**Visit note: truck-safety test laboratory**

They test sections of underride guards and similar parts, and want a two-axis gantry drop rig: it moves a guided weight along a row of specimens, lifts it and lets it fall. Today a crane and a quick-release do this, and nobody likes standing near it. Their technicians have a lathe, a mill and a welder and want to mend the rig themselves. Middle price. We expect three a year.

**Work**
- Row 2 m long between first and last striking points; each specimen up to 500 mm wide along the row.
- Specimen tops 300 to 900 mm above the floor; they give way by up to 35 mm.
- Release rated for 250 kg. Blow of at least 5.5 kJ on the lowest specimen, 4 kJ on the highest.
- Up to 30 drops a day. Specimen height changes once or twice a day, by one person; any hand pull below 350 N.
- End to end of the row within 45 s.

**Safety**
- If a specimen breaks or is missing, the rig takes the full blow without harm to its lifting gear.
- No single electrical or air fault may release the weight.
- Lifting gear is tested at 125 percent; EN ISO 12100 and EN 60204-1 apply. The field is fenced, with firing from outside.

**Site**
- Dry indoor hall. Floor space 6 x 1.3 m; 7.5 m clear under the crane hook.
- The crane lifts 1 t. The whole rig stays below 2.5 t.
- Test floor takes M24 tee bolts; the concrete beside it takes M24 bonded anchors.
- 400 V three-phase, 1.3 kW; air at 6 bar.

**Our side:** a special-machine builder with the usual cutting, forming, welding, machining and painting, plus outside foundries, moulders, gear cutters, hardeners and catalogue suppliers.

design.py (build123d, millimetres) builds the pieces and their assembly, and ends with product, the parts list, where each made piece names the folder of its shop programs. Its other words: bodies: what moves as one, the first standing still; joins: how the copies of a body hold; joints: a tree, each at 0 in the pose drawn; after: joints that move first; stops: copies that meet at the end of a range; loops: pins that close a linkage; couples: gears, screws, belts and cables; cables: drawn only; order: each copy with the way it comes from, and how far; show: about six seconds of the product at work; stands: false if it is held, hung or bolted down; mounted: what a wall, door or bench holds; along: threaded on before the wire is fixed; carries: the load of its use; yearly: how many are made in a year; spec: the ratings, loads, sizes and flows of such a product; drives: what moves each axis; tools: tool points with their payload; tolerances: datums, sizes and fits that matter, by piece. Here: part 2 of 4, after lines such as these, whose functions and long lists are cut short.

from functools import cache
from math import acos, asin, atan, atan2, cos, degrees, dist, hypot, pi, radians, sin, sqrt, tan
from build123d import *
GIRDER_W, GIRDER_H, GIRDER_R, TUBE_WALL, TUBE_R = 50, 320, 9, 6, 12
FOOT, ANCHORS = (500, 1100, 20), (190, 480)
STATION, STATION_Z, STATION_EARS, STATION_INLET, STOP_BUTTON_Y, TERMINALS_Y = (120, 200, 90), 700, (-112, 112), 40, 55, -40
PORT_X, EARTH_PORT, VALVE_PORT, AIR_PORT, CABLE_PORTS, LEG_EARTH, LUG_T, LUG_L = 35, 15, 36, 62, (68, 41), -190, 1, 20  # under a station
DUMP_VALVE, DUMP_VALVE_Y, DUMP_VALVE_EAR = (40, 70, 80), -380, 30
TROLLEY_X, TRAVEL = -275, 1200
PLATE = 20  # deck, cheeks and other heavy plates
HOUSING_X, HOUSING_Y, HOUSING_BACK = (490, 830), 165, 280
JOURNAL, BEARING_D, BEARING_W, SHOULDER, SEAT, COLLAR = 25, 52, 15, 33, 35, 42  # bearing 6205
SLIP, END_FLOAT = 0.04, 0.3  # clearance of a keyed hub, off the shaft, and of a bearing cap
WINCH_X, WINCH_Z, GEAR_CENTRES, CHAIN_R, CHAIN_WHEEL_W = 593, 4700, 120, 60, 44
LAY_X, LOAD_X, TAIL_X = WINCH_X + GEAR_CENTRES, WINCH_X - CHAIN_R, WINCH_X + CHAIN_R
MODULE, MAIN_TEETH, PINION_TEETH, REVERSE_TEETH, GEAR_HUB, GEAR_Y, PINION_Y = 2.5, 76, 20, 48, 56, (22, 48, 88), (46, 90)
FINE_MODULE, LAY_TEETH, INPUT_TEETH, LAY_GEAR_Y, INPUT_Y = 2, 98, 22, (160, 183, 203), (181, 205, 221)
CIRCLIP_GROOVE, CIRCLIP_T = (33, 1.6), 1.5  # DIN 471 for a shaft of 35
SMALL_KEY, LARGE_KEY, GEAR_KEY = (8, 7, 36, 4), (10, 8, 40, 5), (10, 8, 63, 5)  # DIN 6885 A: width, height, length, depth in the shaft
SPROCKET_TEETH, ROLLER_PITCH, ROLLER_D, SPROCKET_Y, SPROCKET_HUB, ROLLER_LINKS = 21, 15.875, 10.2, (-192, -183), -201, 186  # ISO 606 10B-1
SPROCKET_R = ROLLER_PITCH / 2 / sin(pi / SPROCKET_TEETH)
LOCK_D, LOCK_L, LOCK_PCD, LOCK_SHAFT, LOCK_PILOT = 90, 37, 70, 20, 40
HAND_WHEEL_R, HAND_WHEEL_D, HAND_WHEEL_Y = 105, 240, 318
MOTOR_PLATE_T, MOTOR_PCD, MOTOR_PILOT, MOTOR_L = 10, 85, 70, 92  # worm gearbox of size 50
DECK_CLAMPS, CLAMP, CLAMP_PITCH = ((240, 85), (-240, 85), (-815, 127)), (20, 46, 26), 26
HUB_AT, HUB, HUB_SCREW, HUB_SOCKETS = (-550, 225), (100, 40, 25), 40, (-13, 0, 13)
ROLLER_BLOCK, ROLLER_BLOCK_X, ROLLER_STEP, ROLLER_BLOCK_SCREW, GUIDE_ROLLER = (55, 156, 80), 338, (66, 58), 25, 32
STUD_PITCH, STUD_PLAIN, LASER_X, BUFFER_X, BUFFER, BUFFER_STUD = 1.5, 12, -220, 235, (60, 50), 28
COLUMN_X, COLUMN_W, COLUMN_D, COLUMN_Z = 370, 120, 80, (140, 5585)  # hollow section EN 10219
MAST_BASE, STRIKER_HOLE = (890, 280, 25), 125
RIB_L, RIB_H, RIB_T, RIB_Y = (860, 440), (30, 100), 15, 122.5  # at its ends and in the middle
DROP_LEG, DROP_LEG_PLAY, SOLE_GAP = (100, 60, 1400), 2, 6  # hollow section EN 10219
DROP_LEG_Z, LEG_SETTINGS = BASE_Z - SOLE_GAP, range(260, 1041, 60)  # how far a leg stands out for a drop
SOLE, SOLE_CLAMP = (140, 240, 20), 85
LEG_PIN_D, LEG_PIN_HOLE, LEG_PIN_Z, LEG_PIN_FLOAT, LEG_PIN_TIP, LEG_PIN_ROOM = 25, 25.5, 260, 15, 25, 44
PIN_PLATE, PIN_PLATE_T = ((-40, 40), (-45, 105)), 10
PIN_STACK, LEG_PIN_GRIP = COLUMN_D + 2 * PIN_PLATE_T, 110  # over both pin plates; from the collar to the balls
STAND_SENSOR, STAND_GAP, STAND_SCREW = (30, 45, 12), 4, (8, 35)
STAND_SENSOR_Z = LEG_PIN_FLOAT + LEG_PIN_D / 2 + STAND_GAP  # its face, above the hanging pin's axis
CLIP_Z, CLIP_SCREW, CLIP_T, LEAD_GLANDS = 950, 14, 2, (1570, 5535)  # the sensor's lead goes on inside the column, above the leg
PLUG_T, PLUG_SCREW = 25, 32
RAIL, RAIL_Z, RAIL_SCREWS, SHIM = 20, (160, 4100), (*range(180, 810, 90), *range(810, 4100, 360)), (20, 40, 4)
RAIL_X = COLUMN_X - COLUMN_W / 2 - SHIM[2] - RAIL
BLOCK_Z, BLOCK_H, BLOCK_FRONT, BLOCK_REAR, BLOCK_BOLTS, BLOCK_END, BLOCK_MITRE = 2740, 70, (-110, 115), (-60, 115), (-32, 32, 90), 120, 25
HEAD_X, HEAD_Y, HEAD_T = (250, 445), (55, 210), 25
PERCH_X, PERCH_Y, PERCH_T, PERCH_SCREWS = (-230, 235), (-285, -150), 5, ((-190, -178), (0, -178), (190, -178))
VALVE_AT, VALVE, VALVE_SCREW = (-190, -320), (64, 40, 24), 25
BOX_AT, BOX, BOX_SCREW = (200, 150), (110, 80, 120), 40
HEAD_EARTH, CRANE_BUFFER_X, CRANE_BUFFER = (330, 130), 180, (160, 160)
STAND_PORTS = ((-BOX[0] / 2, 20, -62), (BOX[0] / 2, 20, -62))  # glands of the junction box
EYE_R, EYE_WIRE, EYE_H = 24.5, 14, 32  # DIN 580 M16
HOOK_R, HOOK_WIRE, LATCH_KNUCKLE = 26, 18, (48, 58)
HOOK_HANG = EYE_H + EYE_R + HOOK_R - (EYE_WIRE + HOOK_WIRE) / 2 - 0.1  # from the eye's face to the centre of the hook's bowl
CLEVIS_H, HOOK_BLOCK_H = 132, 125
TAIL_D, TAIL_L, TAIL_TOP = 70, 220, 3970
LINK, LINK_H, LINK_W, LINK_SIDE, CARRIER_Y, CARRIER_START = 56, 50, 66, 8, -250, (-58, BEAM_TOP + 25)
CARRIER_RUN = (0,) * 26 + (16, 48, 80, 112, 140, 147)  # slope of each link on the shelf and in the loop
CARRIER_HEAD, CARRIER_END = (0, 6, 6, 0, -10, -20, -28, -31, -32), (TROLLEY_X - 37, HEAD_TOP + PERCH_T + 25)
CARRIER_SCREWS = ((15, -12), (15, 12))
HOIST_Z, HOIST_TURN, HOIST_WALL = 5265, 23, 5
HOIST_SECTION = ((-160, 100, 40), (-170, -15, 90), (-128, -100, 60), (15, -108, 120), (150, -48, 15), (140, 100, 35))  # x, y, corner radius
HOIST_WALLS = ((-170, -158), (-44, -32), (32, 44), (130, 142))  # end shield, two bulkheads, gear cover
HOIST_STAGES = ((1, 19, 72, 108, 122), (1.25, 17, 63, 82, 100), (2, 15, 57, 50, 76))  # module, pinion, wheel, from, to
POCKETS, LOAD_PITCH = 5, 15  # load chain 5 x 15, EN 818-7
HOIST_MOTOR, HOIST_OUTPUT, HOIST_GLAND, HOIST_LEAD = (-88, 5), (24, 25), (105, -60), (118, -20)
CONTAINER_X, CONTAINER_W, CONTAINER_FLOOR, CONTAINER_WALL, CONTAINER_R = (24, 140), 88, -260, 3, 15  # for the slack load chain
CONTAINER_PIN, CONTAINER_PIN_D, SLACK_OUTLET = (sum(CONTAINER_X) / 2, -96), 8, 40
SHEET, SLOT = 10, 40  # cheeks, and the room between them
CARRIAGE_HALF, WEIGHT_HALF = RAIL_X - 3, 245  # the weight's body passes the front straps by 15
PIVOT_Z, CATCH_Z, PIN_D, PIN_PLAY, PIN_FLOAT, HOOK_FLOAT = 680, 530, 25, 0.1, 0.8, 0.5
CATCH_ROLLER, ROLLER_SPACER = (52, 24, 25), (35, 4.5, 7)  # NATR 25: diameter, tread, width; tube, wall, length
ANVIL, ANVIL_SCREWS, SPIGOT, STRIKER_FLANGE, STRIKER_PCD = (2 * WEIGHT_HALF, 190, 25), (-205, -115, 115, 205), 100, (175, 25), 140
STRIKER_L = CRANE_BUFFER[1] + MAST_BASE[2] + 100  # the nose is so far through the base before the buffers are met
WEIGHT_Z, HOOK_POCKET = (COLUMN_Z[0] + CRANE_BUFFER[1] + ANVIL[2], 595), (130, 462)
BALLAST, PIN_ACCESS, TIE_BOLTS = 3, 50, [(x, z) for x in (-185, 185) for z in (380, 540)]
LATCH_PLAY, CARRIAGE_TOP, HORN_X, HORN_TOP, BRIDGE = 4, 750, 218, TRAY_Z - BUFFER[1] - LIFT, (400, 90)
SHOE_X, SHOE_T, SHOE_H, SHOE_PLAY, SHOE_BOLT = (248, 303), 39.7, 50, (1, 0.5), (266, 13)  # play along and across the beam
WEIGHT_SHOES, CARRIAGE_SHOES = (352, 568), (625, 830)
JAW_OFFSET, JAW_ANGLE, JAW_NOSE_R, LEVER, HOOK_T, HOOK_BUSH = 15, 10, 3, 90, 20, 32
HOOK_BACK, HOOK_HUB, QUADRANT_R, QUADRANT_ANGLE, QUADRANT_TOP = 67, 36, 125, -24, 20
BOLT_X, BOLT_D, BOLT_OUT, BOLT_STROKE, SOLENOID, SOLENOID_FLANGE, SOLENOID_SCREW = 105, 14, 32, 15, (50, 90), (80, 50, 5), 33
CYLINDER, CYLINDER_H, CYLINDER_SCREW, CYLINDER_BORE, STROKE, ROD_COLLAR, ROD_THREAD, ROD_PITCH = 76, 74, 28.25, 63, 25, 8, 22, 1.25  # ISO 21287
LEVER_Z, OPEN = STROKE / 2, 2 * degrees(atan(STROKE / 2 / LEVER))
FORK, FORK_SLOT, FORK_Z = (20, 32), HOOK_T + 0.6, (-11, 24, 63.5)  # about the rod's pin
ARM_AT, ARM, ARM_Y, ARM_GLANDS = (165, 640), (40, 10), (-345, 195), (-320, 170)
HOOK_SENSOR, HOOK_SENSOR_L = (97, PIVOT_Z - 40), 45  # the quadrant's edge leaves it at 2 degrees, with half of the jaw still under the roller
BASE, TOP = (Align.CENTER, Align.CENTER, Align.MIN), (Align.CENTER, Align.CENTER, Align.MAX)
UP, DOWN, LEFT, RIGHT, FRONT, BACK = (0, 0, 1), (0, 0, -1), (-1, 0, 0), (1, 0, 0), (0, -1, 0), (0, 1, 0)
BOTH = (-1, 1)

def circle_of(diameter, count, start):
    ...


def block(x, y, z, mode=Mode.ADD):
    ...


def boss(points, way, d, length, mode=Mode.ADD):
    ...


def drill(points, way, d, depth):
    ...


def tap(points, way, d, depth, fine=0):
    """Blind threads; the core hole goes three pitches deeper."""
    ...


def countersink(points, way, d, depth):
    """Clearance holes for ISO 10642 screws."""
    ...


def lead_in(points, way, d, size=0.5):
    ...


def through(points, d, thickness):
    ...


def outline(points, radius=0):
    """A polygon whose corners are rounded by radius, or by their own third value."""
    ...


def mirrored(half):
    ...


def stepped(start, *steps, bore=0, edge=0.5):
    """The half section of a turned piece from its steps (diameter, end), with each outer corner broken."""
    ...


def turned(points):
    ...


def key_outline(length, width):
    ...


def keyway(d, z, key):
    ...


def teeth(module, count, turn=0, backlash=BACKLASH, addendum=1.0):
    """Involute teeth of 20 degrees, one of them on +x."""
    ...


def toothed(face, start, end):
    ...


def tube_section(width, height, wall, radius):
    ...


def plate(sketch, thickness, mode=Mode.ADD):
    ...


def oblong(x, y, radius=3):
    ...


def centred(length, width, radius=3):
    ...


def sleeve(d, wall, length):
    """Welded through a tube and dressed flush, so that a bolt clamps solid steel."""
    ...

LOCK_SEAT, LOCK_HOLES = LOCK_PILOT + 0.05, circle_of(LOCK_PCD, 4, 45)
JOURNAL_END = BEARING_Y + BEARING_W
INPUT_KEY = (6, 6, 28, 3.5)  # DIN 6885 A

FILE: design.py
def make_chain_block():
    """Stands out from a column and carries the eye of its side chain."""
    start, slope = COLUMN_W / 2, tan(radians(BLOCK_MITRE)) * BLOCK_H / 2
    with BuildPart() as part:
        plate(Plane.XZ * outline([(start, -BLOCK_H / 2), (start + BLOCK_END - slope, -BLOCK_H / 2), (start + BLOCK_END + slope, BLOCK_H / 2), (start, BLOCK_H / 2)]), COLUMN_D)
        drill([(BLOCK_BOLTS[2], -COLUMN_D / 2, 0)], BACK, 16.5, COLUMN_D)
        tap([(LOAD_X - COLUMN_X, 0, BLOCK_H / 2)], DOWN, 16, 30)
    return part.part


def make_tail_weight():
    with BuildPart() as part:
        turned(stepped(-TAIL_L, (TAIL_D, 0), edge=6))
        tap([(0, 0, 0)], DOWN, 10, 20)
    return part.part


PLUG_SCREW_AT = [(s * COLUMN_X + a * PLUG_SCREW, 0) for s in BOTH for a in BOTH]
BOX_SCREW_AT = [(BOX_AT[0] + s * BOX_SCREW, BOX_AT[1]) for s in BOTH]
VALVE_SCREW_AT = [(VALVE_AT[0] + s * VALVE_SCREW, VALVE_AT[1]) for s in BOTH]
PERCH_CARRIER_AT = [(CARRIER_END[0] - TROLLEY_X + x, CARRIER_Y + y) for x, y in CARRIER_SCREWS]


def make_head():
    half = [(HEAD_X[1], -HEAD_Y[0]), (HEAD_X[1], HEAD_Y[0]), (HEAD_X[0], HEAD_Y[1]), (-HEAD_X[0], HEAD_Y[1])]
    with BuildPart() as part:
        plate(outline(half + [(-x, -y) for x, y in half], 15), HEAD_T)
        through(PLUG_SCREW_AT, 13.5, HEAD_T)
        through([HEAD_EARTH], 6, HEAD_T)
        through([(0, 0)], 16.5, HEAD_T)
        through([BOX_AT], 25, HEAD_T)
        through(BOX_SCREW_AT, 6.6, HEAD_T)
        through(PERCH_SCREWS, 8, HEAD_T)
    return part.part


def make_carrier_plate():
    """On the head: it takes the energy chain's moving end and the release valve."""
    tab = (VALVE_AT[0] + 45, VALVE_AT[1] - 30)
    with BuildPart() as part:
        plate(outline([(PERCH_X[0], tab[1]), tab, (tab[0], PERCH_Y[0]), (PERCH_X[1], PERCH_Y[0]), (PERCH_X[1], PERCH_Y[1]), (PERCH_X[0], PERCH_Y[1])], 10), PERCH_T)
        through(PERCH_SCREWS, 9, PERCH_T)
        through(VALVE_SCREW_AT, 5.5, PERCH_T)
        through([VALVE_AT], 18, PERCH_T)
        through(PERCH_CARRIER_AT, 6.6, PERCH_T)
    return part.part


def make_mast_base():
    """Ties the columns to their gauge and carries the buffers; the striker passes through it."""
    with BuildPart() as part:
        plate(centred(*MAST_BASE[:2], 15), MAST_BASE[2])
        for s in BOTH:
            plate(Pos(s * COLUMN_X, 0) * centred(DROP_LEG[0] + 2 * DROP_LEG_PLAY, DROP_LEG[1] + 2 * DROP_LEG_PLAY, 8), MAST_BASE[2], Mode.SUBTRACT)
        through([(0, 0)], STRIKER_HOLE, MAST_BASE[2])
        countersink([(s * CRANE_BUFFER_X, 0, -MAST_BASE[2] / 2) for s in BOTH], UP, 12, MAST_BASE[2])
    return part.part


def make_base_rib():
    with BuildPart() as part:
        plate(outline(mirrored([(RIB_L[0] / 2, 0), (RIB_L[0] / 2, RIB_H[0], 5), (RIB_L[1] / 2, RIB_H[1], 20)])), RIB_T)
    return part.part


STAND_SCREWS = [(s * STAND_SCREW[0], STAND_SCREW[1]) for s in BOTH]


def make_pin_plate():
    """The leg's pin lies at the foot of its slot while the mast hangs, and at the top, under the sensor, once the mast stands."""
    with BuildPart() as part:
        plate(oblong(*PIN_PLATE, 8), PIN_PLATE_T)
        plate(Pos(0, LEG_PIN_FLOAT / 2) * Rot(0, 0, 90) * key_outline(LEG_PIN_HOLE + LEG_PIN_FLOAT, LEG_PIN_HOLE), PIN_PLATE_T, Mode.SUBTRACT)
        through([(x, STAND_SENSOR_Z + z) for x, z in STAND_SCREWS], 5, PIN_PLATE_T)
    return part.part


def make_drop_leg():
    """Slides in a column. In its first hole it is stowed, and its sole then meets the base before the pin can reach the sensor."""
    width, depth, length = DROP_LEG
    with BuildPart() as part:
        extrude(Pos(0, 0, DROP_LEG_Z) * tube_section(width, depth, TUBE_WALL, TUBE_R), amount=length)
        drill([(0, -depth / 2, LEG_PIN_Z + out) for out in (0, *LEG_SETTINGS)], BACK, LEG_PIN_HOLE, depth)
    return part.part


def make_column_sole():
    """For a drop it stands on the floor; a missed blow goes through buffers, base, pins and legs, and past the chains."""
    with BuildPart() as part:
        plate(centred(*SOLE[:2], 15), SOLE[2])
        through([(0, s * SOLE_CLAMP) for s in BOTH], 26, SOLE[2])  # for the test floor's M24 tee bolts
    return part.part


# Release carriage and drop weight


def shoe_bolts(heights, zero=0):
    return [(s * SHOE_BOLT[0], z + a * SHOE_BOLT[1] - zero) for s in BOTH for z in heights for a in BOTH]


CYLINDER_SCREW_AT = [(-LEVER + a * CYLINDER_SCREW, b * CYLINDER_SCREW) for a in BOTH for b in BOTH]


SOLENOID_SCREWS = [(s * SOLENOID_SCREW, 0) for s in BOTH]


def make_carriage_cheek():
    bottom, top, horn = WEIGHT_Z[1] - PIVOT_Z, CARRIAGE_TOP - PIVOT_Z, HORN_TOP - PIVOT_Z
    with BuildPart() as part:
        plate(outline(mirrored([(CARRIAGE_HALF, bottom), (CARRIAGE_HALF, horn), (HORN_X, horn), (HORN_X, top, 10)]), 5), SHEET)
        through([(0, 0)], PIN_D, SHEET)
        countersink([(x, z, SHEET / 2) for x, z in shoe_bolts(CARRIAGE_SHOES, PIVOT_Z)], DOWN, 8, SHEET)
        through([(BOLT_X, 0)], BOLT_D + 0.5, SHEET)
        through([(BOLT_X + x, z) for x, z in SOLENOID_SCREWS], 5, SHEET)
        through([(-LEVER, LEVER_Z)], 20, SHEET)  # access to the rod's pin, which a plug then keeps in
        through([(HOOK_SENSOR[0], HOOK_SENSOR[1] - PIVOT_Z)], 12, SHEET)
        with Locations((ARM_AT[0], ARM_AT[1] - PIVOT_Z)):
            Box(ARM[0] + 0.2, ARM[1] + 0.2, SHEET, mode=Mode.SUBTRACT)
    return part.part


def make_carriage_bridge():
    with BuildPart() as part:
        plate(centred(*BRIDGE, 8), PLATE)
        through([(0, 0)], 16, PLATE)
        through([(-LEVER, 0)], 42, PLATE)
        through(CYLINDER_SCREW_AT, 6, PLATE)
    return part.part


def make_hose_arm():
    with BuildPart() as part:
        block((-ARM[0] / 2, ARM[0] / 2), ARM_Y, (-ARM[1] / 2, ARM[1] / 2))
        through([(0, y) for y in ARM_GLANDS], 16, ARM[1])
    return part.part


def make_shoe():
    with BuildPart() as part:
        block(SHOE_X, (-SHOE_T / 2, SHOE_T / 2), (-SHOE_H / 2, SHOE_H / 2))
        block((RAIL_X - SHOE_PLAY[0], SHOE_X[1]), (-RAIL / 2 - SHOE_PLAY[1], RAIL / 2 + SHOE_PLAY[1]), (-SHOE_H, SHOE_H), Mode.SUBTRACT)
        drill([(SHOE_BOLT[0], -SHOE_T / 2, s * SHOE_BOLT[1]) for s in BOTH], BACK, 8.2, SHOE_T)
    return part.part


def from_jaw_centre(radius, angle):
    return JAW_OFFSET + radius * sin(angle), -radius * cos(angle)


LEVER_SLOT = (hypot(LEVER, LEVER_Z) - 1, 13.2, 10.2)  # radius, length, width
JAW, THROAT, THROAT_R = hypot(JAW_OFFSET, PIVOT_Z - CATCH_Z + LATCH_PLAY) + CATCH_ROLLER[0] / 2, CATCH_ROLLER[0] / 2 + 3, 9
THROAT_ANGLE = asin((THROAT - THROAT_R - JAW_OFFSET) / (JAW - THROAT_R))
THROAT_CENTRE, JAW_ROOT = (from_jaw_centre(r, THROAT_ANGLE) for r in (JAW - THROAT_R, JAW))
JAW_TIP, NOSE_CENTRE = (from_jaw_centre(r, -radians(JAW_ANGLE)) for r in (JAW, JAW + JAW_NOSE_R))
JAW_NOSE, JAW_CHIN = ((NOSE_CENTRE[0] - JAW_NOSE_R, y) for y in (NOSE_CENTRE[1], -192))
HOOK_TOOLING = ((48, -192), (-50, 7))  # holes that hold it on the mill


def make_release_hook():
    """Its hardened jaw is an arc about a point beside the pivot, so the load pulls it shut. The lock bolt stands in the quadrant's hole, or rides on its face."""
    slope = radians(QUADRANT_ANGLE)
    root, low, high = (HOOK_BACK, HOOK_BACK * tan(slope)), (QUADRANT_R * cos(slope), QUADRANT_R * sin(slope)), (sqrt(QUADRANT_R**2 - QUADRANT_TOP**2), QUADRANT_TOP)
    with BuildPart() as part:
        with BuildSketch() as sketch:
            with BuildLine():
                Polyline(JAW_NOSE, JAW_CHIN, (20, -212), (HOOK_BACK - 9, -212), (HOOK_BACK, -190), root, low)
                RadiusArc(low, high, -QUADRANT_R)
                Polyline(high, (THROAT, QUADRANT_TOP), (THROAT, THROAT_CENTRE[1]))
                RadiusArc((THROAT, THROAT_CENTRE[1]), JAW_ROOT, THROAT_R)
                RadiusArc(JAW_ROOT, JAW_TIP, JAW)
                RadiusArc(JAW_TIP, JAW_NOSE, -JAW_NOSE_R)
            make_face()
            Circle(HOOK_HUB)
            with Locations(Rot(0, 0, 180 - OPEN / 2) * Pos(LEVER_SLOT[0] / 2, 0)):
                SlotCenterToCenter(LEVER_SLOT[0], 34)
            fillet([v for v in sketch.vertices() if abs(hypot(v.X, v.Y) - HOOK_HUB) < 0.01 or dist((v.X, v.Y), root) < 0.01], 5)
        plate(sketch.sketch, HOOK_T)
        through([(BOLT_X, 0)], BOLT_D + 2, HOOK_T)
        plate(Rot(0, 0, 180 - OPEN / 2) * Pos(LEVER_SLOT[0], 0) * key_outline(*LEVER_SLOT[1:]), HOOK_T, Mode.SUBTRACT)
        through([(0, 0)], HOOK_BUSH, HOOK_T)
        through(HOOK_TOOLING, 6.6, HOOK_T)
        for s in BOTH:
            lead_in([(0, 0, s * HOOK_T / 2)], (0, 0, -s), HOOK_BUSH)
    return part.part


def make_hook_bush():
    with BuildPart() as part:
        turned(stepped(0.5, (HOOK_BUSH + 0.05, HOOK_T / 2), (42, SLOT / 2 - HOOK_FLOAT), bore=PIN_D))
    return part.part


def make_rod_fork():
    """Screwed on the cylinder's rod, it sets how far the hook shuts."""
    length, width = FORK
    with BuildPart() as part:
        block((-length / 2, length / 2), (-width / 2, width / 2), FORK_Z[::2])
        block((-length, length), (-FORK_SLOT / 2, FORK_SLOT / 2), FORK_Z[:2], Mode.SUBTRACT)
        drill([(0, -width / 2, 0)], BACK, 10, width)
        tap([(0, 0, FORK_Z[2])], DOWN, 12, 20, ROD_PITCH)
    return part.part


def make_pin():
    """The hook's pivot, and the catch of the drop weight. Its washer seats on its own end, and leaves the cheeks free."""
    end = SLOT / 2 + SHEET
    with BuildPart() as part:
        turned(stepped(-end - 6, (36, -end), (PIN_D - PIN_PLAY, end + PIN_FLOAT), edge=1))
        tap([(0, 0, end + PIN_FLOAT)], DOWN, 10, 20)
    return part.part


def make_roller_spacer():
    return sleeve(*ROLLER_SPACER)


def make_weight_cheek():
    """Reaches past the rails, so that steel backs the lips of the shoes; the front one's screws lie flush, to pass the straps."""
    with BuildPart() as part:
        plate(oblong((-SHOE_X[1], SHOE_X[1]), WEIGHT_Z, 5), SHEET)
        through([(0, CATCH_Z)], PIN_D, SHEET)
        countersink([(x, z, SHEET / 2) for x, z in shoe_bolts(WEIGHT_SHOES)], DOWN, 8, SHEET)
        through(TIE_BOLTS, 22, SHEET)
    return part.part


def make_weight_core():
    with BuildPart() as part:
        plate(outline(mirrored([(WEIGHT_HALF, WEIGHT_Z[0]), (WEIGHT_HALF, WEIGHT_Z[1]), (HOOK_POCKET[0], WEIGHT_Z[1]), (*HOOK_POCKET, 12)]), 5), SLOT)
        through(TIE_BOLTS, 22, SLOT)
        tap([(x, WEIGHT_Z[0], 0) for x in ANVIL_SCREWS], BACK, 12, 23)
    return part.part


def make_ballast_plate():
    with BuildPart() as part:
        plate(oblong((-WEIGHT_HALF, WEIGHT_HALF), WEIGHT_Z, 10), PLATE)
        through(TIE_BOLTS, 22, PLATE)
        through([(0, CATCH_Z)], PIN_ACCESS, PLATE)
    return part.part


STRIKER_HOLES = circle_of(STRIKER_PCD, 4, 45)
ANVIL_TOOLING = [(x, s * 60) for x in ANVIL_SCREWS[1:3] for s in BOTH]  # holes that hold it on the mill


def make_striker_plate():
    """Its ends land on the crane buffers."""
    with BuildPart() as part:
        plate(centred(*ANVIL[:2], 15), ANVIL[2])
        through([(0, 0)], SPIGOT, ANVIL[2])  # 100 H7
        lead_in([(0, 0, ANVIL[2] / 2)], DOWN, SPIGOT)
        through(STRIKER_HOLES, 16, ANVIL[2])
        through(ANVIL_TOOLING, 6.6, ANVIL[2])
        countersink([(x, 0, ANVIL[2] / 2) for x in ANVIL_SCREWS], DOWN, 12, ANVIL[2])
    return part.part


def make_striker():
    with BuildPart() as part:
        turned(stepped(-20, (SPIGOT - 0.05, 0), STRIKER_FLANGE, (SPIGOT, STRIKER_L - SPIGOT / 2), edge=1)[:-3] + [(SPIGOT / 2, STRIKER_L - SPIGOT / 2), (0, STRIKER_L - SPIGOT / 2)])
        with Locations((0, 0, STRIKER_L - SPIGOT / 2)):
            Sphere(SPIGOT / 2, arc_size1=0, align=BASE)
        drill([(x, y, 0) for x, y in STRIKER_HOLES], UP, 18, STRIKER_FLANGE[1])
    return part.part


# Standard parts

HEX = {6: (10, 4, 5.2), 8: (13, 5.3, 6.8), 10: (16, 6.4, 8.4), 12: (18, 7.5, 6), 16: (24, 10, 14.8), 18: (24, 4, 4), 20: (30, 12.5, 18), 24: (36, 15, 21.5)}  # flats, head, nut
SOCKET = {5: (8.5, 4), 6: (10, 5), 8: (13, 6), 10: (16, 8), 12: (18, 10), 16: (24, 14)}  # head, key
LOCK_NUTS = (6, 8, 10, 16, 20)


def hexagon(flats, start, end, mode=Mode.ADD):
    extrude(Pos(0, 0, start) * outline(circle_of(flats / cos(pi / 6), 6, 0)), amount=end - start, dir=UP, mode=mode)


def shank(d, length):
    return [(0, -length), (d / 2 - 0.6, -length), (d / 2, 0.6 - length)]


@cache
def bolt(d, length):
    with BuildPart() as part:
        turned(shank(d, length) + [(d / 2, 0), (0, 0)])
        hexagon(HEX[d][0], 0, HEX[d][1])
    return part.part


@cache
def cap_screw(d, length):
    head, key = SOCKET[d]
    with BuildPart() as part:
        turned(shank(d, length) + [(d / 2, 0), (head / 2, 0), (head / 2, d), (0, d)])
        hexagon(key, d / 2, d, Mode.SUBTRACT)
    return part.part


@cache
def button_screw(d, length):
    head = {5: 9.5, 6: 10.5, 8: 14}[d]
    with BuildPart() as part:
        turned(shank(d, length) + [(d / 2, 0), (head / 2, 0), (head / 2, 0.15 * d), (0.4 * d, 0.55 * d), (0, 0.55 * d)])
        hexagon(SOCKET[d][1] - 1, 0.15 * d, d, Mode.SUBTRACT)
    return part.part


@cache
def flat_screw(d, length):
    with BuildPart() as part:
        turned(shank(d, length) + [(d / 2, -0.62 * d), (1.12 * d, 0), (0, 0)])
        hexagon(SOCKET[d][1] - 1, -0.4 * d, 0, Mode.SUBTRACT)
    return part.part


@cache
def nut(d):
    with BuildPart() as part:
        hexagon(HEX[d][0], 0, HEX[d][2])
        drill([(0, 0, 0)], UP, d, HEX[d][2])
    return part.part


@cache
def lock_nut(d):
    flats, _, height = HEX[d]
    with BuildPart() as part:
        hexagon(flats, 0, height)
        boss([(0, 0, height)], UP, 0.9 * flats, 0.3 * d)
        drill([(0, 0, 0)], UP, d, 2 * d)
    return part.part


@cache
def ring(bore, outside, thickness):
    with BuildPart() as part:
        boss([(0, 0, 0)], UP, outside, thickness)
        drill([(0, 0, 0)], UP, bore, thickness)
    return part.part


@cache
def dowel(d, length):
    with BuildPart() as part:
        turned(stepped(0, (d, length), edge=d / 10))
    return part.part


def make_key(key):
    with BuildPart() as part:
        extrude(Plane((0, 0, 0), x_dir=UP, z_dir=RIGHT) * key_outline(key[2], key[0]), amount=key[1])
    return part.part


def make_circlip():
    with BuildPart() as part:
        boss([(-0.6, 0, 0)], UP, CIRCLIP_GROOVE[0] + 6.6, CIRCLIP_T)
        boss([(19, s * 4.5, 0) for s in BOTH], UP, 6.4, CIRCLIP_T)
        drill([(0, 0, 0)], UP, CIRCLIP_GROOVE[0], CIRCLIP_T)
        drill([(19, s * 4.5, 0) for s in BOTH], UP, 2.5, CIRCLIP_T)
        block((0, SEAT), (-1.5, 1.5), (0, CIRCLIP_T), Mode.SUBTRACT)
    return part.part


def make_rail_shim():
    """Peeled to suit at each screw, until both rails are straight and to gauge."""
    with BuildPart() as part:
        block((0, SHIM[2]), (-SHIM[0] / 2, SHIM[0] / 2), (-SHIM[1] / 2, SHIM[1] / 2))
        drill([(0, 0, 0)], RIGHT, 6.6, SHIM[2])
    return part.part


def make_leg_pin():
    with BuildPart() as part:
        turned(stepped(-LEG_PIN_GRIP - LEG_PIN_TIP, (LEG_PIN_D - 0.15, 0), (42, 8), (28, 34), (48, 46), (16, 52), edge=2))
    return part.part


def make_anchor():
    """What stands above the floor of a bonded anchor M24, with its washer and nut"""
    with BuildPart() as part:
        turned(stepped(0, (24, FOOT[2]), (44, FOOT[2] + 4), (24, FOOT[2] + 36)))
        hexagon(HEX[24][0], FOOT[2] + 4, FOOT[2] + 4 + HEX[24][2])
    return part.part


def make_buffer(d, length):
    with BuildPart() as part:
        turned(stepped(0, (d, length), edge=3))
        boss([(0, 0, 0)], DOWN, 10, BUFFER_STUD)
    return part.part


def make_crane_buffer():
    with BuildPart() as part:
        turned(stepped(0, CRANE_BUFFER, edge=8))
        drill([(0, 0, 0)], UP, 12, 20)
    return part.part


def make_earth_lug():
    with BuildPart() as part:
        boss([(0, 0, 0)], UP, 12, LUG_T)
        block((-3, 3), (0, LUG_L / 2), (0, LUG_T))
        block((-3, 3), (8, LUG_L), (0, 6))
        drill([(0, 0, 0)], UP, 6.4, LUG_T)
    return part.part


def make_roller_stud():
    with BuildPart() as part:
        turned(stepped(-25, (12, 0), (25, 0.6), (20, 14.6), (25, 15.4), edge=0))
        hexagon(6, 10, 16, Mode.SUBTRACT)
    return part.part


def make_roller():
    with BuildPart() as part:
        turned(stepped(0.65, (GUIDE_ROLLER, 14.55), bore=20.05))
    return part.part


def make_eye_bolt(d, length):
    k = d / 16
    with BuildPart() as part:
        turned([(0, -length), (d / 2, -length), (d / 2, 0), (17.5 * k, 0), (17.5 * k, 5 * k), (10 * k, 12 * k), (0, 12 * k)])
        with Locations(Pos(0, 0, EYE_H * k) * Rot(0, 90, 0)):
            Torus(EYE_R * k, EYE_WIRE * k / 2)
    return part.part


def wire(path, d):
    sweep(Plane(path @ 0, z_dir=path % 0) * Face(Wire.make_circle(d / 2)), path)


def hook_path(neck):
    """About the centre of the bowl, whose mouth opens toward -x."""
    with BuildLine() as line:
        bowl = CenterArc((0, 0), HOOK_R, 170, 220)
        back = PolarLine(bowl @ 1, 2 * HOOK_R * (2 * cos(radians(30)) - 1), 120)
        bend = TangentArc(back @ 1, (0, (back @ 1).Y + HOOK_R / 2), tangent=back % 1)
        Line(bend @ 1, (0, neck))
    return Plane.XZ * Wire(line.edges())


def latch_lug():
    block((-HOOK_WIRE / 2, 0), (-4, 4), LATCH_KNUCKLE)


def make_hook_latch():
    """Hinged at the neck, and shut against the inside of the tip by a spring in its knuckle"""
    low, high = LATCH_KNUCKLE
    tip, neck = -HOOK_R + HOOK_WIRE / 2, -HOOK_WIRE / 2
    with BuildPart() as part:
        plate(Plane.XZ * outline([(tip + 0.4, 3), (tip + 3, 3), (neck, low), (neck, high), (neck - 9, high, 4), (neck - 9, low, 4), (neck - 4, low - 4)]), 12)
    return part.part


def make_chain_hook():
    with BuildPart() as part:
        wire(hook_path(66), HOOK_WIRE)
        latch_lug()
        plate(Plane.XZ * outline([(-11, 62), (11, 62), (24, 90), (20, CLEVIS_H), (-20, CLEVIS_H), (-24, 90)], 8), 30)
        block((-30, 30), (-5, 5), (92, CLEVIS_H - 8), Mode.SUBTRACT)
        boss([(0, -18, 112)], BACK, 10, 36)
    return part.part


def make_load_hook():
    with BuildPart() as part:
        wire(hook_path(72), HOOK_WIRE)
        latch_lug()
        turned([(0, 70), (18, 70), (25, 84), (25, HOOK_BLOCK_H - 22), (14, HOOK_BLOCK_H), (0, HOOK_BLOCK_H)])
    return part.part


def pocket_wheel(radius, groove, outside, width, bore, pockets):
    with BuildPart() as part:
        turned(stepped(-width / 2, (outside, -groove / 2), (2 * radius - groove + 2, groove / 2), (outside, width / 2), bore=bore))
        with PolarLocations(radius + groove / 4, pockets):
            Box(groove, 4 * radius / pockets, (groove + width) / 2, mode=Mode.SUBTRACT)
    return part.part


def make_chain_wheel():
    with BuildPart() as part:
        add(pocket_wheel(CHAIN_R, 22, 140, CHAIN_WHEEL_W, SEAT, 9))
        keyway(SEAT, (-CHAIN_WHEEL_W, CHAIN_WHEEL_W), LARGE_KEY)
    return part.part


def make_hand_wheel():
    with BuildPart() as part:
        add(pocket_wheel(HAND_WHEEL_R, 20, HAND_WHEEL_D, CHAIN_WHEEL_W, LOCK_SHAFT, 12))
        through(circle_of(112, 5, 0), 52, CHAIN_WHEEL_W)
        keyway(LOCK_SHAFT, (-CHAIN_WHEEL_W, CHAIN_WHEEL_W), INPUT_KEY)
    return part.part


def make_sprocket():
    start, end = SPROCKET_Y
    with BuildPart() as part:
        turned(stepped(SPROCKET_HUB, (COLLAR, start), (2 * SPROCKET_R + 9, end), (COLLAR, -JOURNAL_END - 2), (SHOULDER, -JOURNAL_END), bore=JOURNAL))
        seat = ROLLER_D / 2 + 0.15
        gap = outline([(SPROCKET_R - seat / sin(radians(20)), 0, seat), (SPROCKET_R + 6, -(6 + seat / sin(radians(20))) * tan(radians(20))), (SPROCKET_R + 6, (6 + seat / sin(radians(20))) * tan(radians(20)))])
        extrude([Pos(0, 0, start) * Rot(0, 0, 360 * k / SPROCKET_TEETH) * gap.face() for k in range(SPROCKET_TEETH)], amount=end - start, dir=UP, mode=Mode.SUBTRACT)
        keyway(JOURNAL, (SPROCKET_HUB, -JOURNAL_END), SMALL_KEY)
    return part.part


# How each shaft of the winch stands, so that its teeth mesh and the roller chain's upper run is taut
SPROCKET_SPAN, SPROCKET_STEP = WINCH_X + LAY_X, 360 / SPROCKET_TEETH
SPROCKET_TURN = 180 / MAIN_TEETH - SPROCKET_STEP * (SPROCKET_SPAN / ROLLER_PITCH % 1)
TURN = {"left winch": 180 / MAIN_TEETH, "left lay": 0, "right winch": 180 / REVERSE_TEETH - SPROCKET_TURN, "right lay": SPROCKET_TURN, "input": 180 / INPUT_TEETH}


def make_roller_chain():
    """About the left sprocket's centre. Its links are 7 longer than the way round both sprockets, so the lower run sags by 60."""
    on = lambda x, a: Vector(x + SPROCKET_R * cos(radians(a)), SPROCKET_R * sin(radians(a)))
    left = [on(0, a) for k in range(SPROCKET_TEETH) if 90 <= (a := k * SPROCKET_STEP - TURN["left winch"]) <= 262]
    right = [on(SPROCKET_SPAN, a) for k in range(-SPROCKET_TEETH, SPROCKET_TEETH) if -82 <= (a := k * SPROCKET_STEP - TURN["right lay"]) <= 90]

    def run(a, b, links):
        """The pins between two others, on an arc that is as long as its links."""
        bend = degrees(sqrt(24 * max(0, 1 - (b - a).length / links / ROLLER_PITCH) / (links**2 - 1)))
        pins = [a]
        for k in range(links - 1):
            pins.append(pins[-1] + (b - a).normalized().rotate(Axis.Z, bend * (k - (links - 1) / 2)) * ROLLER_PITCH)
        return pins[1:]

    upper = run(right[-1], left[0], round((right[-1] - left[0]).length / ROLLER_PITCH))
    pins = left + run(left[-1], right[0], ROLLER_LINKS + 1 - len(left + right + upper)) + right + upper
    edges = [[], []]
    for before, here, after in zip(pins[-1:] + pins, pins, pins[1:] + pins[:1]):
        for point, way, half in ((here, after - before, 7.3), ((here + after) / 2, after - here, 5.2)):
            for edge, s in zip(edges, BOTH):
                edge.append(tuple(point + way.normalized().cross(Vector(UP)) * s * half)[:2])
    band = Face(Wire.make_polygon(edges[1]), [Wire.make_polygon(edges[0])])
    with BuildPart() as part:
        for s in BOTH:
            extrude(Pos(0, 0, s * 4.8) * band, amount=3.2, dir=(0, 0, s))
        boss([(p.X, p.Y, -4.8) for p in pins], UP, ROLLER_D, 9.6)
    return part.part


LOCK_Y = (HOUSING_BACK - PLATE - LOCK_L, HOUSING_BACK - PLATE)
HAND_WHEEL_FACES = (HAND_WHEEL_Y - CHAIN_WHEEL_W / 2, HAND_WHEEL_Y + CHAIN_WHEEL_W / 2)
LOCK_ENDS = (INPUT_Y[0] + 0.5, HAND_WHEEL_FACES[1] - 0.5)


def make_load_lock():
    with BuildPart() as part:
        turned(stepped(LOCK_Y[0], (LOCK_D, LOCK_Y[1]), (LOCK_PILOT, LOCK_Y[1] + 8), bore=JOURNAL + 0.05))
        drill([(0, 0, LOCK_Y[0] + 6)], UP, 50.05, LOCK_L - 12)
        drill([(x, y, LOCK_Y[1]) for x, y in LOCK_HOLES], DOWN, 8, 18)
    return part.part

def make_load_lock_shaft():
    """With the two keys that come with it."""
    start, end = LOCK_ENDS
    with BuildPart() as part:
        turned(stepped(start, (LOCK_SHAFT - SLIP, INPUT_Y[2]), (JOURNAL, LOCK_Y[0] + 6.05), (50, LOCK_Y[1] - 6.05), (JOURNAL, HAND_WHEEL_FACES[0]), (LOCK_SHAFT - SLIP, end)))
        with Locations(*[(LOCK_SHAFT / 2 - INPUT_KEY[3], 0, z) for z in (sum(INPUT_Y[::2]) / 2, HAND_WHEEL_Y)]):
            add(make_key(INPUT_KEY))
        drill([(0, 0, start)], UP, 10, 22)
        drill([(0, 0, end)], DOWN, 10, 22)
    return part.part


WORM = (-50, MOTOR_L / 2)  # the motor's axis, beside the output


def make_gearmotor():
    """About its hollow shaft; the motor and its brake hang down."""
    x, z = WORM
    with BuildPart() as part:
        extrude(oblong((-86, 60), (-60, 60), 18), amount=MOTOR_L, dir=UP)
        boss([(0, 0, 0)], DOWN, MOTOR_PILOT, 3)
        for start, d, length in ((60, 120, 12), (72, 100, 138), (210, 120, 104), (314, 104, 8)):
            boss([(x, start, z)], BACK, d, length)
        with Locations(*[Pos(x, 141, z) * Rot(0, a, 0) for a in range(0, 180, 15)]):
            Box(118, 138, 3)
        block((x - 95, x - 48), (95, 175), (z - 40, z + 40))
        boss([(x - 76, 95, z)], FRONT, 24, 20)
        drill([(0, 0, -3)], UP, 40.05, MOTOR_L + 3)
        drill([(0, 0, 25)], UP, 76, MOTOR_L - 50)
        drill([(a, b, 0) for a, b in circle_of(MOTOR_PCD, 4, 45)], UP, 8, 14)
    return part.part


def make_gearmotor_output():
    with BuildPart() as part:
        turned(stepped(-3, (40, 25.05), (75, MOTOR_L - 25.05), (40, MOTOR_L + 3), bore=JOURNAL))
        keyway(JOURNAL, (-3, MOTOR_L + 3), SMALL_KEY)
    return part.part


def make_sensor(d, length):
    with BuildPart() as part:
        turned(stepped(0, (d, length), (d - 3, length + 8)))
    return part.part


def make_stand_sensor():
    """It senses through its lower end."""
    width, height, depth = STAND_SENSOR
    with BuildPart() as part:
        extrude(oblong((-width / 2, width / 2), (0, height), 2), amount=depth, dir=UP)
        drill([(x, y, 0) for x, y in STAND_SCREWS], UP, 5.5, depth)
    return part.part


def make_cable_clip():
    with BuildPart() as part:
        boss([(0, -6, CLIP_T + 2.5)], BACK, 5 + 2 * CLIP_T, 12)
        block((0, CLIP_SCREW + 7), (-6, 6), (0, CLIP_T))
        drill([(0, -6, CLIP_T + 2.5)], BACK, 5, 12)
        drill([(CLIP_SCREW, 0, 0)], UP, 6.6, CLIP_T)
    return part.part


def make_sensor_hub():
    with BuildPart() as part:
        extrude(centred(*HUB[:2], 5), amount=HUB[2], dir=DOWN)
        drill([(s * HUB_SCREW, 0, 0) for s in BOTH], DOWN, 6.6, HUB[2])
        boss([(HUB[0] / 2, y, -HUB[2] / 2) for y in HUB_SOCKETS], RIGHT, 12, 10)
        boss([(0, 0, -HUB[2])], DOWN, 18, 14)
    return part.part


def make_cable_clamp(bores):
    with BuildPart() as part:
        Box(*CLAMP, align=TOP)
        drill([(0, 0, 0)], DOWN, 6.6, CLAMP[2])
        for s, d in zip(BOTH, bores):
            drill([(-CLAMP[0] / 2, s * CLAMP_PITCH / 2, -CLAMP[2] / 2)], RIGHT, d, CLAMP[0])
    return part.part


def make_gland():
    with BuildPart() as part:
        turned(stepped(-8, (16, 0), (15, 5.5), (21, 25), bore=10.5))
        hexagon(19, 0, 3.5)
        drill([(0, 0, 0)], UP, 10.5, 4)
    return part.part


def make_cap_plug():
    with BuildPart() as part:
        turned(stepped(-8, (20, 0), (34, 8), edge=1))
        hexagon(8, 3, 8, Mode.SUBTRACT)
    return part.part


def station_box(side):
    """The right one feeds the mast through the leg; the left one feeds the trolley by two trailing cables."""
    width, height, depth = STATION
    ports = [(EARTH_PORT, 15, 6, 16)] + ([(VALVE_PORT, 15, 6, 16), (AIR_PORT, 20, 8.5, 35)] if side > 0 else [(z, 24, 12, 22) for z in CABLE_PORTS])  # glands, and the air coupling G1/4
    with BuildPart() as part:
        extrude(centred(width, height, 8), amount=depth, dir=UP)
        extrude(Pos(0, 0, 3) * centred(width - 6, height - 6, 5), amount=depth - 6, dir=UP, mode=Mode.SUBTRACT)
        extrude(centred(40, height + 44, 5), amount=3, dir=UP)
        drill([(0, z, 0) for z in STATION_EARS], UP, 6.6, 3)
        if side > 0:
            boss([(0, STATION_INLET, 0)], DOWN, 24.8, 9)  # grommet through the leg's wall
            drill([(0, STATION_INLET, 3)], DOWN, 22, 12)
        drill([(0, STOP_BUTTON_Y, depth)], DOWN, 22, 3)
        for z, d, bore, length in ports:
            boss([(PORT_X, -height / 2, z)], FRONT, d, length)
            drill([(PORT_X, 3 - height / 2, z)], FRONT, bore, length + 3)
        block((-52, -12), (-height / 2 - 30, -height / 2), (15, 75))  # socket for the cabinet's cable
        boss([(a * 25, b, depth) for a in BOTH for b in (-15, -60)], UP, 28, 10)  # left, right, up, down
    return part.part


def make_left_station():
    return station_box(-1)


def make_right_station():
    return station_box(1)


def make_stop_button():
    with BuildPart() as part:
        turned(stepped(-30, (22, 0), (28, 16), (40, 30), edge=2))
    return part.part


def make_terminals(count, pitch):
    """A row of terminal blocks on its rail."""
    with BuildPart() as part:
        Box(pitch * count + 10, 35, 7, align=BASE)
        with Locations((0, 0, 7)), GridLocations(pitch, 0, count, 1):
            Box(pitch - 0.6, 46, 36, align=BASE)
    return part.part


def make_junction_box():
    with BuildPart() as part:
        extrude(centred(*BOX[:2], 8), amount=BOX[2], dir=DOWN)
        extrude(Pos(0, 0, -14) * centred(BOX[0] - 6, BOX[1] - 6, 5), amount=BOX[2] - 17, dir=DOWN, mode=Mode.SUBTRACT)
        boss([(0, 0, 0)], UP, 24, HEAD_T + 22)  # long gland, through the head
        drill([(0, 0, -14)], UP, 12.5, HEAD_T + 36)
        drill([(s * BOX_SCREW, 0, 0) for s in BOTH], DOWN, 6, 12)
        glands = [((0, 25, -BOX[2]), DOWN, 8), ((-BOX[0] / 2, -15, -45), LEFT, 11), ((-BOX[0] / 2, 20, -30), LEFT, 7), ((BOX[0] / 2, HEAD_EARTH[1] - BOX_AT[1], -25), RIGHT, 6)]
        for point, way, d in glands + [(port, way, 6) for port, way in zip(STAND_PORTS, (LEFT, RIGHT))]:
            boss([point], way, d + 11, 16)
            drill([Vector(point) - Vector(way) * 3], way, d, 19)
    return part.part


def make_valve():
    with BuildPart() as part:
        extrude(centred(*VALVE[:2], 4), amount=VALVE[2], dir=DOWN)
        drill([(s * VALVE_SCREW, 0, 0) for s in BOTH], DOWN, 5, 12)
        boss([(0, 0, 0)], UP, 15, 16)
        boss([(0, 0, -VALVE[2])], DOWN, 17, 14)
        block((-15, 15), (VALVE[1] / 2, VALVE[1] / 2 + 35), (-VALVE[2], -2))  # coil
        boss([(0, -VALVE[1] / 2, -VALVE[2] / 2)], FRONT, 13, 9)  # exhaust silencer
    return part.part


def make_dump_valve():
    width, height, depth = DUMP_VALVE
    with BuildPart() as part:
        extrude(centred(2 * DUMP_VALVE_EAR + 16, 30, 5), amount=3, dir=UP)
        extrude(centred(width, height, 4), amount=depth, dir=UP)
        drill([(s * DUMP_VALVE_EAR, 0, 0) for s in BOTH], UP, 6.6, 3)
        boss([(0, height / 2, z) for z in (VALVE_PORT, AIR_PORT)], BACK, 16, 14)  # plug and outlet
        boss([(0, -height / 2, AIR_PORT)], FRONT, 20, 35)  # air coupling G1/4
        boss([(0, 0, depth)], UP, 20, 30)  # exhaust silencer
    return part.part


ARMATURE = (24, 10, 40)  # diameter, from, to


def make_lock_solenoid():
    """Its spring and the contact that reports the bolt home are inside it."""
    with BuildPart() as part:
        extrude(centred(*SOLENOID_FLANGE[:2], 8), amount=SOLENOID_FLANGE[2], dir=UP)
        turned(stepped(0, (SOLENOID[0] - 2, SOLENOID[1] - 20), (36, SOLENOID[1]), edge=1))
        drill([(0, 0, 0)], UP, BOLT_D + 0.05, ARMATURE[1])
        drill([(0, 0, ARMATURE[1])], UP, ARMATURE[0] + 0.05, ARMATURE[2] - ARMATURE[1] + BOLT_STROKE)
        drill([(x, y, 0) for x, y in SOLENOID_SCREWS], UP, 5.5, SOLENOID_FLANGE[2])
    return part.part


def make_lock_bolt():
    with BuildPart() as part:
        turned(stepped(-BOLT_OUT, (BOLT_D, ARMATURE[1]), ARMATURE[::2], edge=1))
    return part.part


def make_catch_roller_core():
    """The inner ring, with its needles and side washers."""
    _, tread, width = CATCH_ROLLER
    with BuildPart() as part:
        turned(stepped(-width / 2, (42, 1 - tread / 2), (36, tread / 2 - 1), (42, width / 2), bore=PIN_D, edge=0.3))
    return part.part


def make_catch_roller():
    d, tread, _ = CATCH_ROLLER
    with BuildPart() as part:
        turned(stepped(-tread / 2, (d, tread / 2), bore=36.05))
        for s in BOTH:
            drill([(0, 0, s * tread / 2)], (0, 0, -s), 42.4, 1.05)
    return part.part


def make_cylinder():
    """Its spring and the vent of the spring's room are inside it."""
    with BuildPart() as part:
        extrude(centred(CYLINDER, CYLINDER, 6), amount=CYLINDER_H, dir=UP)
        drill([(0, 0, CYLINDER_H - 10)], DOWN, CYLINDER_BORE, STROKE + 13)
        drill([(0, 0, 0)], UP, 16.05, CYLINDER_H / 2)
        drill([(x + LEVER, y, 0) for x, y in CYLINDER_SCREW_AT], UP, 6.6, CYLINDER_H)
        boss([(0, -CYLINDER / 2, CYLINDER_H - 10)], FRONT, 16, 16)
    return part.part


def make_cylinder_rod():
    piston = CYLINDER_H - 10.5
    with BuildPart() as part:
        turned(stepped(-ROD_COLLAR - ROD_THREAD, (12, -ROD_COLLAR), (16, piston - 12), (CYLINDER_BORE - 0.05, piston)))
    return part.part


def link_pins(start, slopes):
    pins = [start]
    for a in slopes:
        pins.append((pins[-1][0] + LINK * cos(radians(a)), pins[-1][1] + LINK * sin(radians(a))))
    return pins


def energy_chain(slopes):
    pins = link_pins((0, 0), slopes)
    links = [Pos((a[0] + b[0]) / 2, (a[1] + b[1]) / 2) * Rot(0, 0, slope) for a, b, slope in zip(pins, pins[1:], slopes)]
    inside = LINK_W - 2 * LINK_SIDE
    with BuildSketch() as side:
        with Locations(*links):
            SlotCenterToCenter(LINK, LINK_H)
        with Locations(links[-1] * Pos(LINK / 2, 0)):
            Rectangle(LINK_H, LINK_H)
        with Locations(*[link * Pos(0, s * LINK_H / 2) for link in links[1:] for s in BOTH]):
            RegularPolygon(7, 4, mode=Mode.SUBTRACT)
        with Locations(*pins[1:]):
            Circle(7, mode=Mode.SUBTRACT)
    with BuildPart() as part:
        for s in BOTH:
            extrude(Pos(0, 0, s * inside / 2) * side.sketch, amount=LINK_SIDE, dir=(0, 0, s))
        with Locations(*[link * Pos(-18, s * (LINK_H / 2 - 4)) for link in links[1:] for s in BOTH]):
            Box(16, 5, inside)
        block((0, 30), (-LINK_H / 2, 4 - LINK_H / 2), (-inside / 2, inside / 2))
        drill([(x, -LINK_H / 2, y) for x, y in CARRIER_SCREWS], BACK, 6.6, 4)
    return part.part


def make_energy_chain_run():
    return energy_chain(CARRIER_RUN)


def make_energy_chain_end():
    return energy_chain(CARRIER_HEAD)




def meeting(a, ra, b, rb):
    """The point that lies ra from a and rb from b, left of the line from a to b."""
    d = dist(a, b)
    angle = atan2(b[1] - a[1], b[0] - a[0]) + acos((ra**2 + d**2 - rb**2) / (2 * ra * d))
    return a[0] + ra * cos(angle), a[1] + ra * sin(angle)


STAGE_CENTRES = [m * (a + b) / 2 for m, a, b, *_ in HOIST_STAGES]
SECOND_SHAFT = (HOIST_OUTPUT[0] + STAGE_CENTRES[2] * cos(radians(240)), HOIST_OUTPUT[1] + STAGE_CENTRES[2] * sin(radians(240)))
HOIST_AXES = (HOIST_MOTOR, meeting(HOIST_MOTOR, STAGE_CENTRES[0], SECOND_SHAFT, STAGE_CENTRES[1]), SECOND_SHAFT, HOIST_OUTPUT)
SMALL_BEARINGS = [(0, 0), (0, 2), (0, 3), (1, 2), (1, 3), (2, 2), (2, 3)]  # 6201: shaft, wall
LARGE_BEARINGS = [(3, 1), (3, 3)]  # 6004
HOIST_Z0, HOIST_Z1, HOIST_TOP = HOIST_WALLS[0][0], HOIST_WALLS[3][1], HOIST_SECTION[0][1]


def hoist_section(inset=0, size=1.0):
    with BuildSketch() as sketch:
        add(outline([(x * size, y * size, r * size) for x, y, r in HOIST_SECTION]))
        if inset:
            offset(amount=-inset)
    return sketch.sketch


def hoist_seats(walls):
    for bearings, d, width in ((SMALL_BEARINGS, 32, 12), (LARGE_BEARINGS, 42, 12)):
        for axis, wall in bearings:
            if wall in walls:
                drill([(*HOIST_AXES[axis], HOIST_WALLS[wall][0])], UP, d, width)


def make_hoist_body():
    rooms = [(a[1], b[0]) for a, b in zip(HOIST_WALLS, HOIST_WALLS[1:])]
    with BuildPart() as part:
        extrude(Pos(0, 0, HOIST_Z0) * hoist_section(), amount=HOIST_WALLS[3][0] - HOIST_Z0, dir=UP)
        for start, end in rooms:
            extrude(Pos(0, 0, start) * hoist_section(HOIST_WALL), amount=end - start, dir=UP, mode=Mode.SUBTRACT)
        boss([(*HOIST_MOTOR, rooms[0][0])], UP, 130, rooms[0][1] - rooms[0][0])  # stator seat
        drill([(*HOIST_MOTOR, rooms[0][0])], UP, 120, rooms[0][1] - rooms[0][0])
        block((22, 26), (-97, -25), rooms[1])  # wall of the chain box
        boss([(0, -96, 0)], FRONT, 40, 20)  # buffer plate
        drill([(0, -80, 0)], FRONT, 22, 40)
        drill([(2 * HOIST_OUTPUT[0], -70, 0)], FRONT, SLACK_OUTLET, 40)
        x, y = CONTAINER_PIN
        plate(oblong((x - 8, x + 8), (y - 8, y + 23), 4), CONTAINER_W - 2 * CONTAINER_WALL)  # the container's lug, and its pin
        boss([(x, y, -CONTAINER_W / 2 - 3)], UP, CONTAINER_PIN_D, CONTAINER_W + 6)
        for x in range(-112, -70, 10):  # cooling fins
            block((x, x + 4), (HOIST_TOP - 1, HOIST_TOP + 6), rooms[0])
        for s in BOTH:  # lugs
            plate(outline([(s * 40, HOIST_TOP - 1), (s * 84, HOIST_TOP - 1), (s * 73, HOIST_TOP + 16), (s * 51, HOIST_TOP + 16)]), 36)
        boss([(HOIST_GLAND[0], HOIST_TOP - 2, HOIST_GLAND[1])], BACK, 24, 24)  # gland M20 x 1.5
        drill([(HOIST_GLAND[0], HOIST_TOP - 6, HOIST_GLAND[1])], BACK, 11, 30)
        drill([(*HOIST_LEAD, rooms[0][1])], UP, 10, rooms[2][0] - rooms[0][1])
        drill([(HOIST_MOTOR[0] + 55, HOIST_MOTOR[1], -54)], RIGHT, 9, 15)
        drill([(HOIST_MOTOR[0], HOIST_MOTOR[1], HOIST_WALLS[1][0])], UP, 16, 12)
        drill([(*HOIST_OUTPUT, HOIST_WALLS[2][0])], UP, 20.1, 12)  # lip seal
        hoist_seats((0, 1, 2))
    return part.part


def make_hoist_gear_cover():
    with BuildPart() as part:
        extrude(Pos(0, 0, HOIST_WALLS[3][0]) * hoist_section(), amount=HOIST_Z1 - HOIST_WALLS[3][0], dir=UP)
        drill([(*HOIST_LEAD, HOIST_Z1)], DOWN, 10, 12)
        hoist_seats((3,))
    return part.part


def hoist_cover(start, depth):
    rows = ((0, 1), (0.45, 0.99), (0.8, 0.93), (1, 0.78))  # share of the depth, size of the section
    with BuildPart() as part:
        loft([Pos(0, 0, start + depth * a) * hoist_section(size=size) for a, size in rows])
        loft([Pos(0, 0, start + depth * (0.96 * a - 0.01)) * hoist_section(size=size - 0.03) for a, size in rows], mode=Mode.SUBTRACT)
    return part.part


def make_hoist_front_cover():
    with BuildPart() as part:
        add(hoist_cover(HOIST_Z1, 80))
        boss([(0, -15, HOIST_Z1 + 79)], UP, 38, 3)  # plug for setting the clutch
    return part.part


def make_hoist_rear_cover():
    with BuildPart() as part:
        add(hoist_cover(HOIST_Z0, -55))
        with Locations((HOIST_MOTOR[0] + 12, HOIST_MOTOR[1], HOIST_Z0 - 55)), GridLocations(0, 12, 1, 7):
            Box(80, 6, 12, mode=Mode.SUBTRACT)  # air inlet
    return part.part


HOIST_HOOK_Z = COLUMN_Z[1] - HOOK_HANG
HOIST_HOOK = Pos(0, HOIST_HOOK_Z - HOIST_Z) * Rot(0, 90, 0) * Rot(90, 0, 0)


def make_hoist_bail():
    """The bail with its swivel hook."""
    foot, hang = HOIST_TOP + 16, HOIST_HOOK_Z - HOIST_Z
    with BuildLine() as bail:
        FilletPolyline((-62, foot), (-62, foot + 14), (0, hang - 54), (62, foot + 14), (62, foot), radius=20)
    with BuildPart() as part:
        wire(Wire(bail.edges()), 14)
        wire(HOIST_HOOK * hook_path(62), HOOK_WIRE)
        boss([(0, hang - 60, 0)], FRONT, 30, 16)
    return part.part


def make_hoist_stator():
    with BuildPart() as part:
        turned(stepped(-136, (120, -66), bore=69))
    return part.part


def make_hoist_winding():
    with BuildPart() as part:
        turned(stepped(0, (108, 18), bore=72, edge=5))
    return part.part


def make_hoist_rotor():
    with BuildPart() as part:
        turned(stepped(-144, (62, -136), (68, -66), (62, -58), bore=12))
    return part.part


def make_hoist_fan():
    with BuildPart() as part:
        turned(stepped(-198, (104, -195), (26, -176), bore=12))
        with Locations((0, 0, -186)), PolarLocations(32, 9):
            Box(38, 2, 19)
    return part.part


def make_hoist_clutch():
    with BuildPart() as part:
        turned(stepped(-28, (64, -18), (56, -15), (64, -7), (56, -4), (64, 2), (20, 22), (36, 28), bore=12))
    return part.part


def make_hoist_clutch_spring():
    return ring(24, 32, 20)


def hoist_gears(axis):
    """The wheel and the pinion that one of the four shafts carries."""
    bearing = lambda other: degrees(atan2(HOIST_AXES[other][1] - HOIST_AXES[axis][1], HOIST_AXES[other][0] - HOIST_AXES[axis][0]))
    if axis > 0:
        module, _, count, start, end = HOIST_STAGES[axis - 1]
        toothed(teeth(module, count, bearing(axis - 1) + 180 / count, 0.12 * module), start, end)
    if axis < 3:
        module, count, _, start, end = HOIST_STAGES[axis]
        toothed(teeth(module, count, bearing(axis + 1), 0.12 * module), start - 1, end + 1)


def make_hoist_motor_shaft():
    with BuildPart() as part:
        turned(stepped(-200, (12, HOIST_WALLS[2][1] - 1), (15, HOIST_WALLS[3][0] + 1), (12, 170)))
        hoist_gears(0)
    return part.part


def hoist_layshaft(axis):
    with BuildPart() as part:
        turned(stepped(HOIST_WALLS[2][0], (12, HOIST_WALLS[2][1] - 1), (16, HOIST_WALLS[3][0] + 1), (12, HOIST_Z1)))
        hoist_gears(axis)
    return part.part


def make_hoist_first_shaft():
    return hoist_layshaft(1)


def make_hoist_second_shaft():
    return hoist_layshaft(2)


def make_hoist_output_shaft():
    with BuildPart() as part:
        turned(stepped(HOIST_WALLS[1][0] + 1, (20, HOIST_WALLS[2][1] + 2), (25, HOIST_WALLS[3][0]), (20, HOIST_Z1)))
        hoist_gears(3)
    return part.part


def make_hoist_chain_wheel():
    return pocket_wheel(HOIST_OUTPUT[0], 16, 68, 34, 20, POCKETS)


def make_hoist_chain_guide():
    with BuildPart() as part:
        plate(oblong((-42, 42), (-50, 44), 10), HOIST_WALLS[2][0] - HOIST_WALLS[1][1])
        through([(0, 0)], 72, 64)
        drill([(s * HOIST_OUTPUT[0], 0, 0) for s in BOTH], FRONT, 20, 50)
    return part.part


def make_hoist_chain_container():
    """Takes the slack chain. It hangs on a pin, with its rim against the body."""
    with BuildPart() as part:
        plate(oblong(CONTAINER_X, (CONTAINER_FLOOR, 0), CONTAINER_R), CONTAINER_W)
        inside = oblong((CONTAINER_X[0] + CONTAINER_WALL, CONTAINER_X[1] - CONTAINER_WALL), (CONTAINER_FLOOR + CONTAINER_WALL, 0), CONTAINER_R - CONTAINER_WALL)
        plate(inside, CONTAINER_W - 2 * CONTAINER_WALL, Mode.SUBTRACT)
        plate(hoist_section(), CONTAINER_W, Mode.SUBTRACT)
        through([CONTAINER_PIN], CONTAINER_PIN_D, CONTAINER_W)
    return part.part


def make_hoist_brake():
    """Magnet, springs and armature, on three posts."""
    with BuildPart() as part:
        turned(stepped(14.2, (84, 18), (70, 18.4), (84, 44), bore=24))
        boss([(x, y, 0) for x, y in circle_of(74, 3, 90)], UP, 8, 15)
    return part.part


def make_hoist_brake_disc():
    with BuildPart() as part:
        turned(stepped(4, (22, 7), (62, 14), bore=12))
    return part.part


def make_hoist_cam_switch():
    with BuildPart() as part:
        turned(stepped(0, (52, 30), (40, 48), edge=2))
        drill([(0, 0, 0)], UP, 43, 3)
    return part.part


def make_hoist_transformer():
    with BuildPart() as part:
        Box(60, 50, 34, align=BASE)
        with Locations((0, 0, 34)):
            Box(40, 36, 12, align=BASE)
    return part.part


def make_hoist_board():
    """Brake rectifier, relays and fuses."""
    with BuildPart() as part:
        boss([(a * 52, b * 20, 0) for a in BOTH for b in BOTH], UP, 7, 8)
        block((-58, 58), (-26, 26), (8, 9.6))
        for x, y, size in ((-36, 8, (28, 14, 16)), (-36, -10, (28, 14, 16)), (0, 8, (18, 18, 7)), (20, -16, (50, 10, 14))):
            with Locations((x, y, 9.6)):
                Box(*size, align=BASE)
        boss([(x, 10, 9.6) for x in (24, 40)], UP, 12, 20)
    return part.part


def make_hoist_contactor():
    with BuildPart() as part:
        Box(36, 50, 42, align=BASE)
        with Locations((0, 0, 42)):
            Box(36, 28, 14, align=BASE)
    return part.part


# Where each copy stands, in the order of assembly

PLACES, BODIES, JOINS, SCREWS = {}, {"frame": []}, [], {}  # every weld is a MAG weld, made before painting
# On trolley, mast, carriage and weight, each screw or stud that has no lock nut is set with thread locker.
KINDS = {"Bolt": "ISO4017", "Cap screw": "ISO4762", "Button screw": "ISO7380", "Flat screw": "ISO10642"}  # bolts over 120 long are ISO 4014, with a plain shank
WASHER = {8: (8.4, 16, 1.6), 10: (10.5, 20, 2), 12: (13, 24, 2.5), 16: (17, 30, 3), 20: (21, 37, 3)}
END_WASHER = (10.5, 30, 2.5)  # DIN 9021
TROLLEY = Pos(TROLLEY_X, 0, 0)
HOIST = TROLLEY * Pos(0, 0, HOIST_Z) * Rot(0, 0, HOIST_TURN) * Rot(90, 0, 0)
FLIP = Rot(180, 0, 0)


def facing(side):
    return Rot(0, 0, 90 - 90 * side)


def upright(x, y, z, side=1):
    """A plate stood up along the beam, its x toward the side."""
    return Pos(x, y, z) * facing(side) * Rot(90, 0, 0)


def across(x, z, turn=0):
    """A shaft of the trolley, its z toward the back."""
    return TROLLEY * Pos(x, 0, z) * Rot(-90, 0, 0) * Rot(0, 0, turn)


def point(frame, *at):
    return [round(c, 3) for c in (frame * Pos(*at)).position]


def heading(frame, way):
    return [round(c, 5) for c in (frame * Pos(way)).position - frame.position]


def place(body, piece, *places):
    """Enters copies of a piece, and gives their names."""
    known = PLACES.setdefault(piece, [])
    names = [f"{piece}-{len(known) + k + 1}" for k in range(len(places))]
    known += places
    BODIES.setdefault(body, []).extend(names)
    return names


def copies(piece, part):
    return [at * part for at in PLACES[piece]]


def join(names, others, how):
    JOINS.extend([a, b, how] for a in names for b in others)
    return names
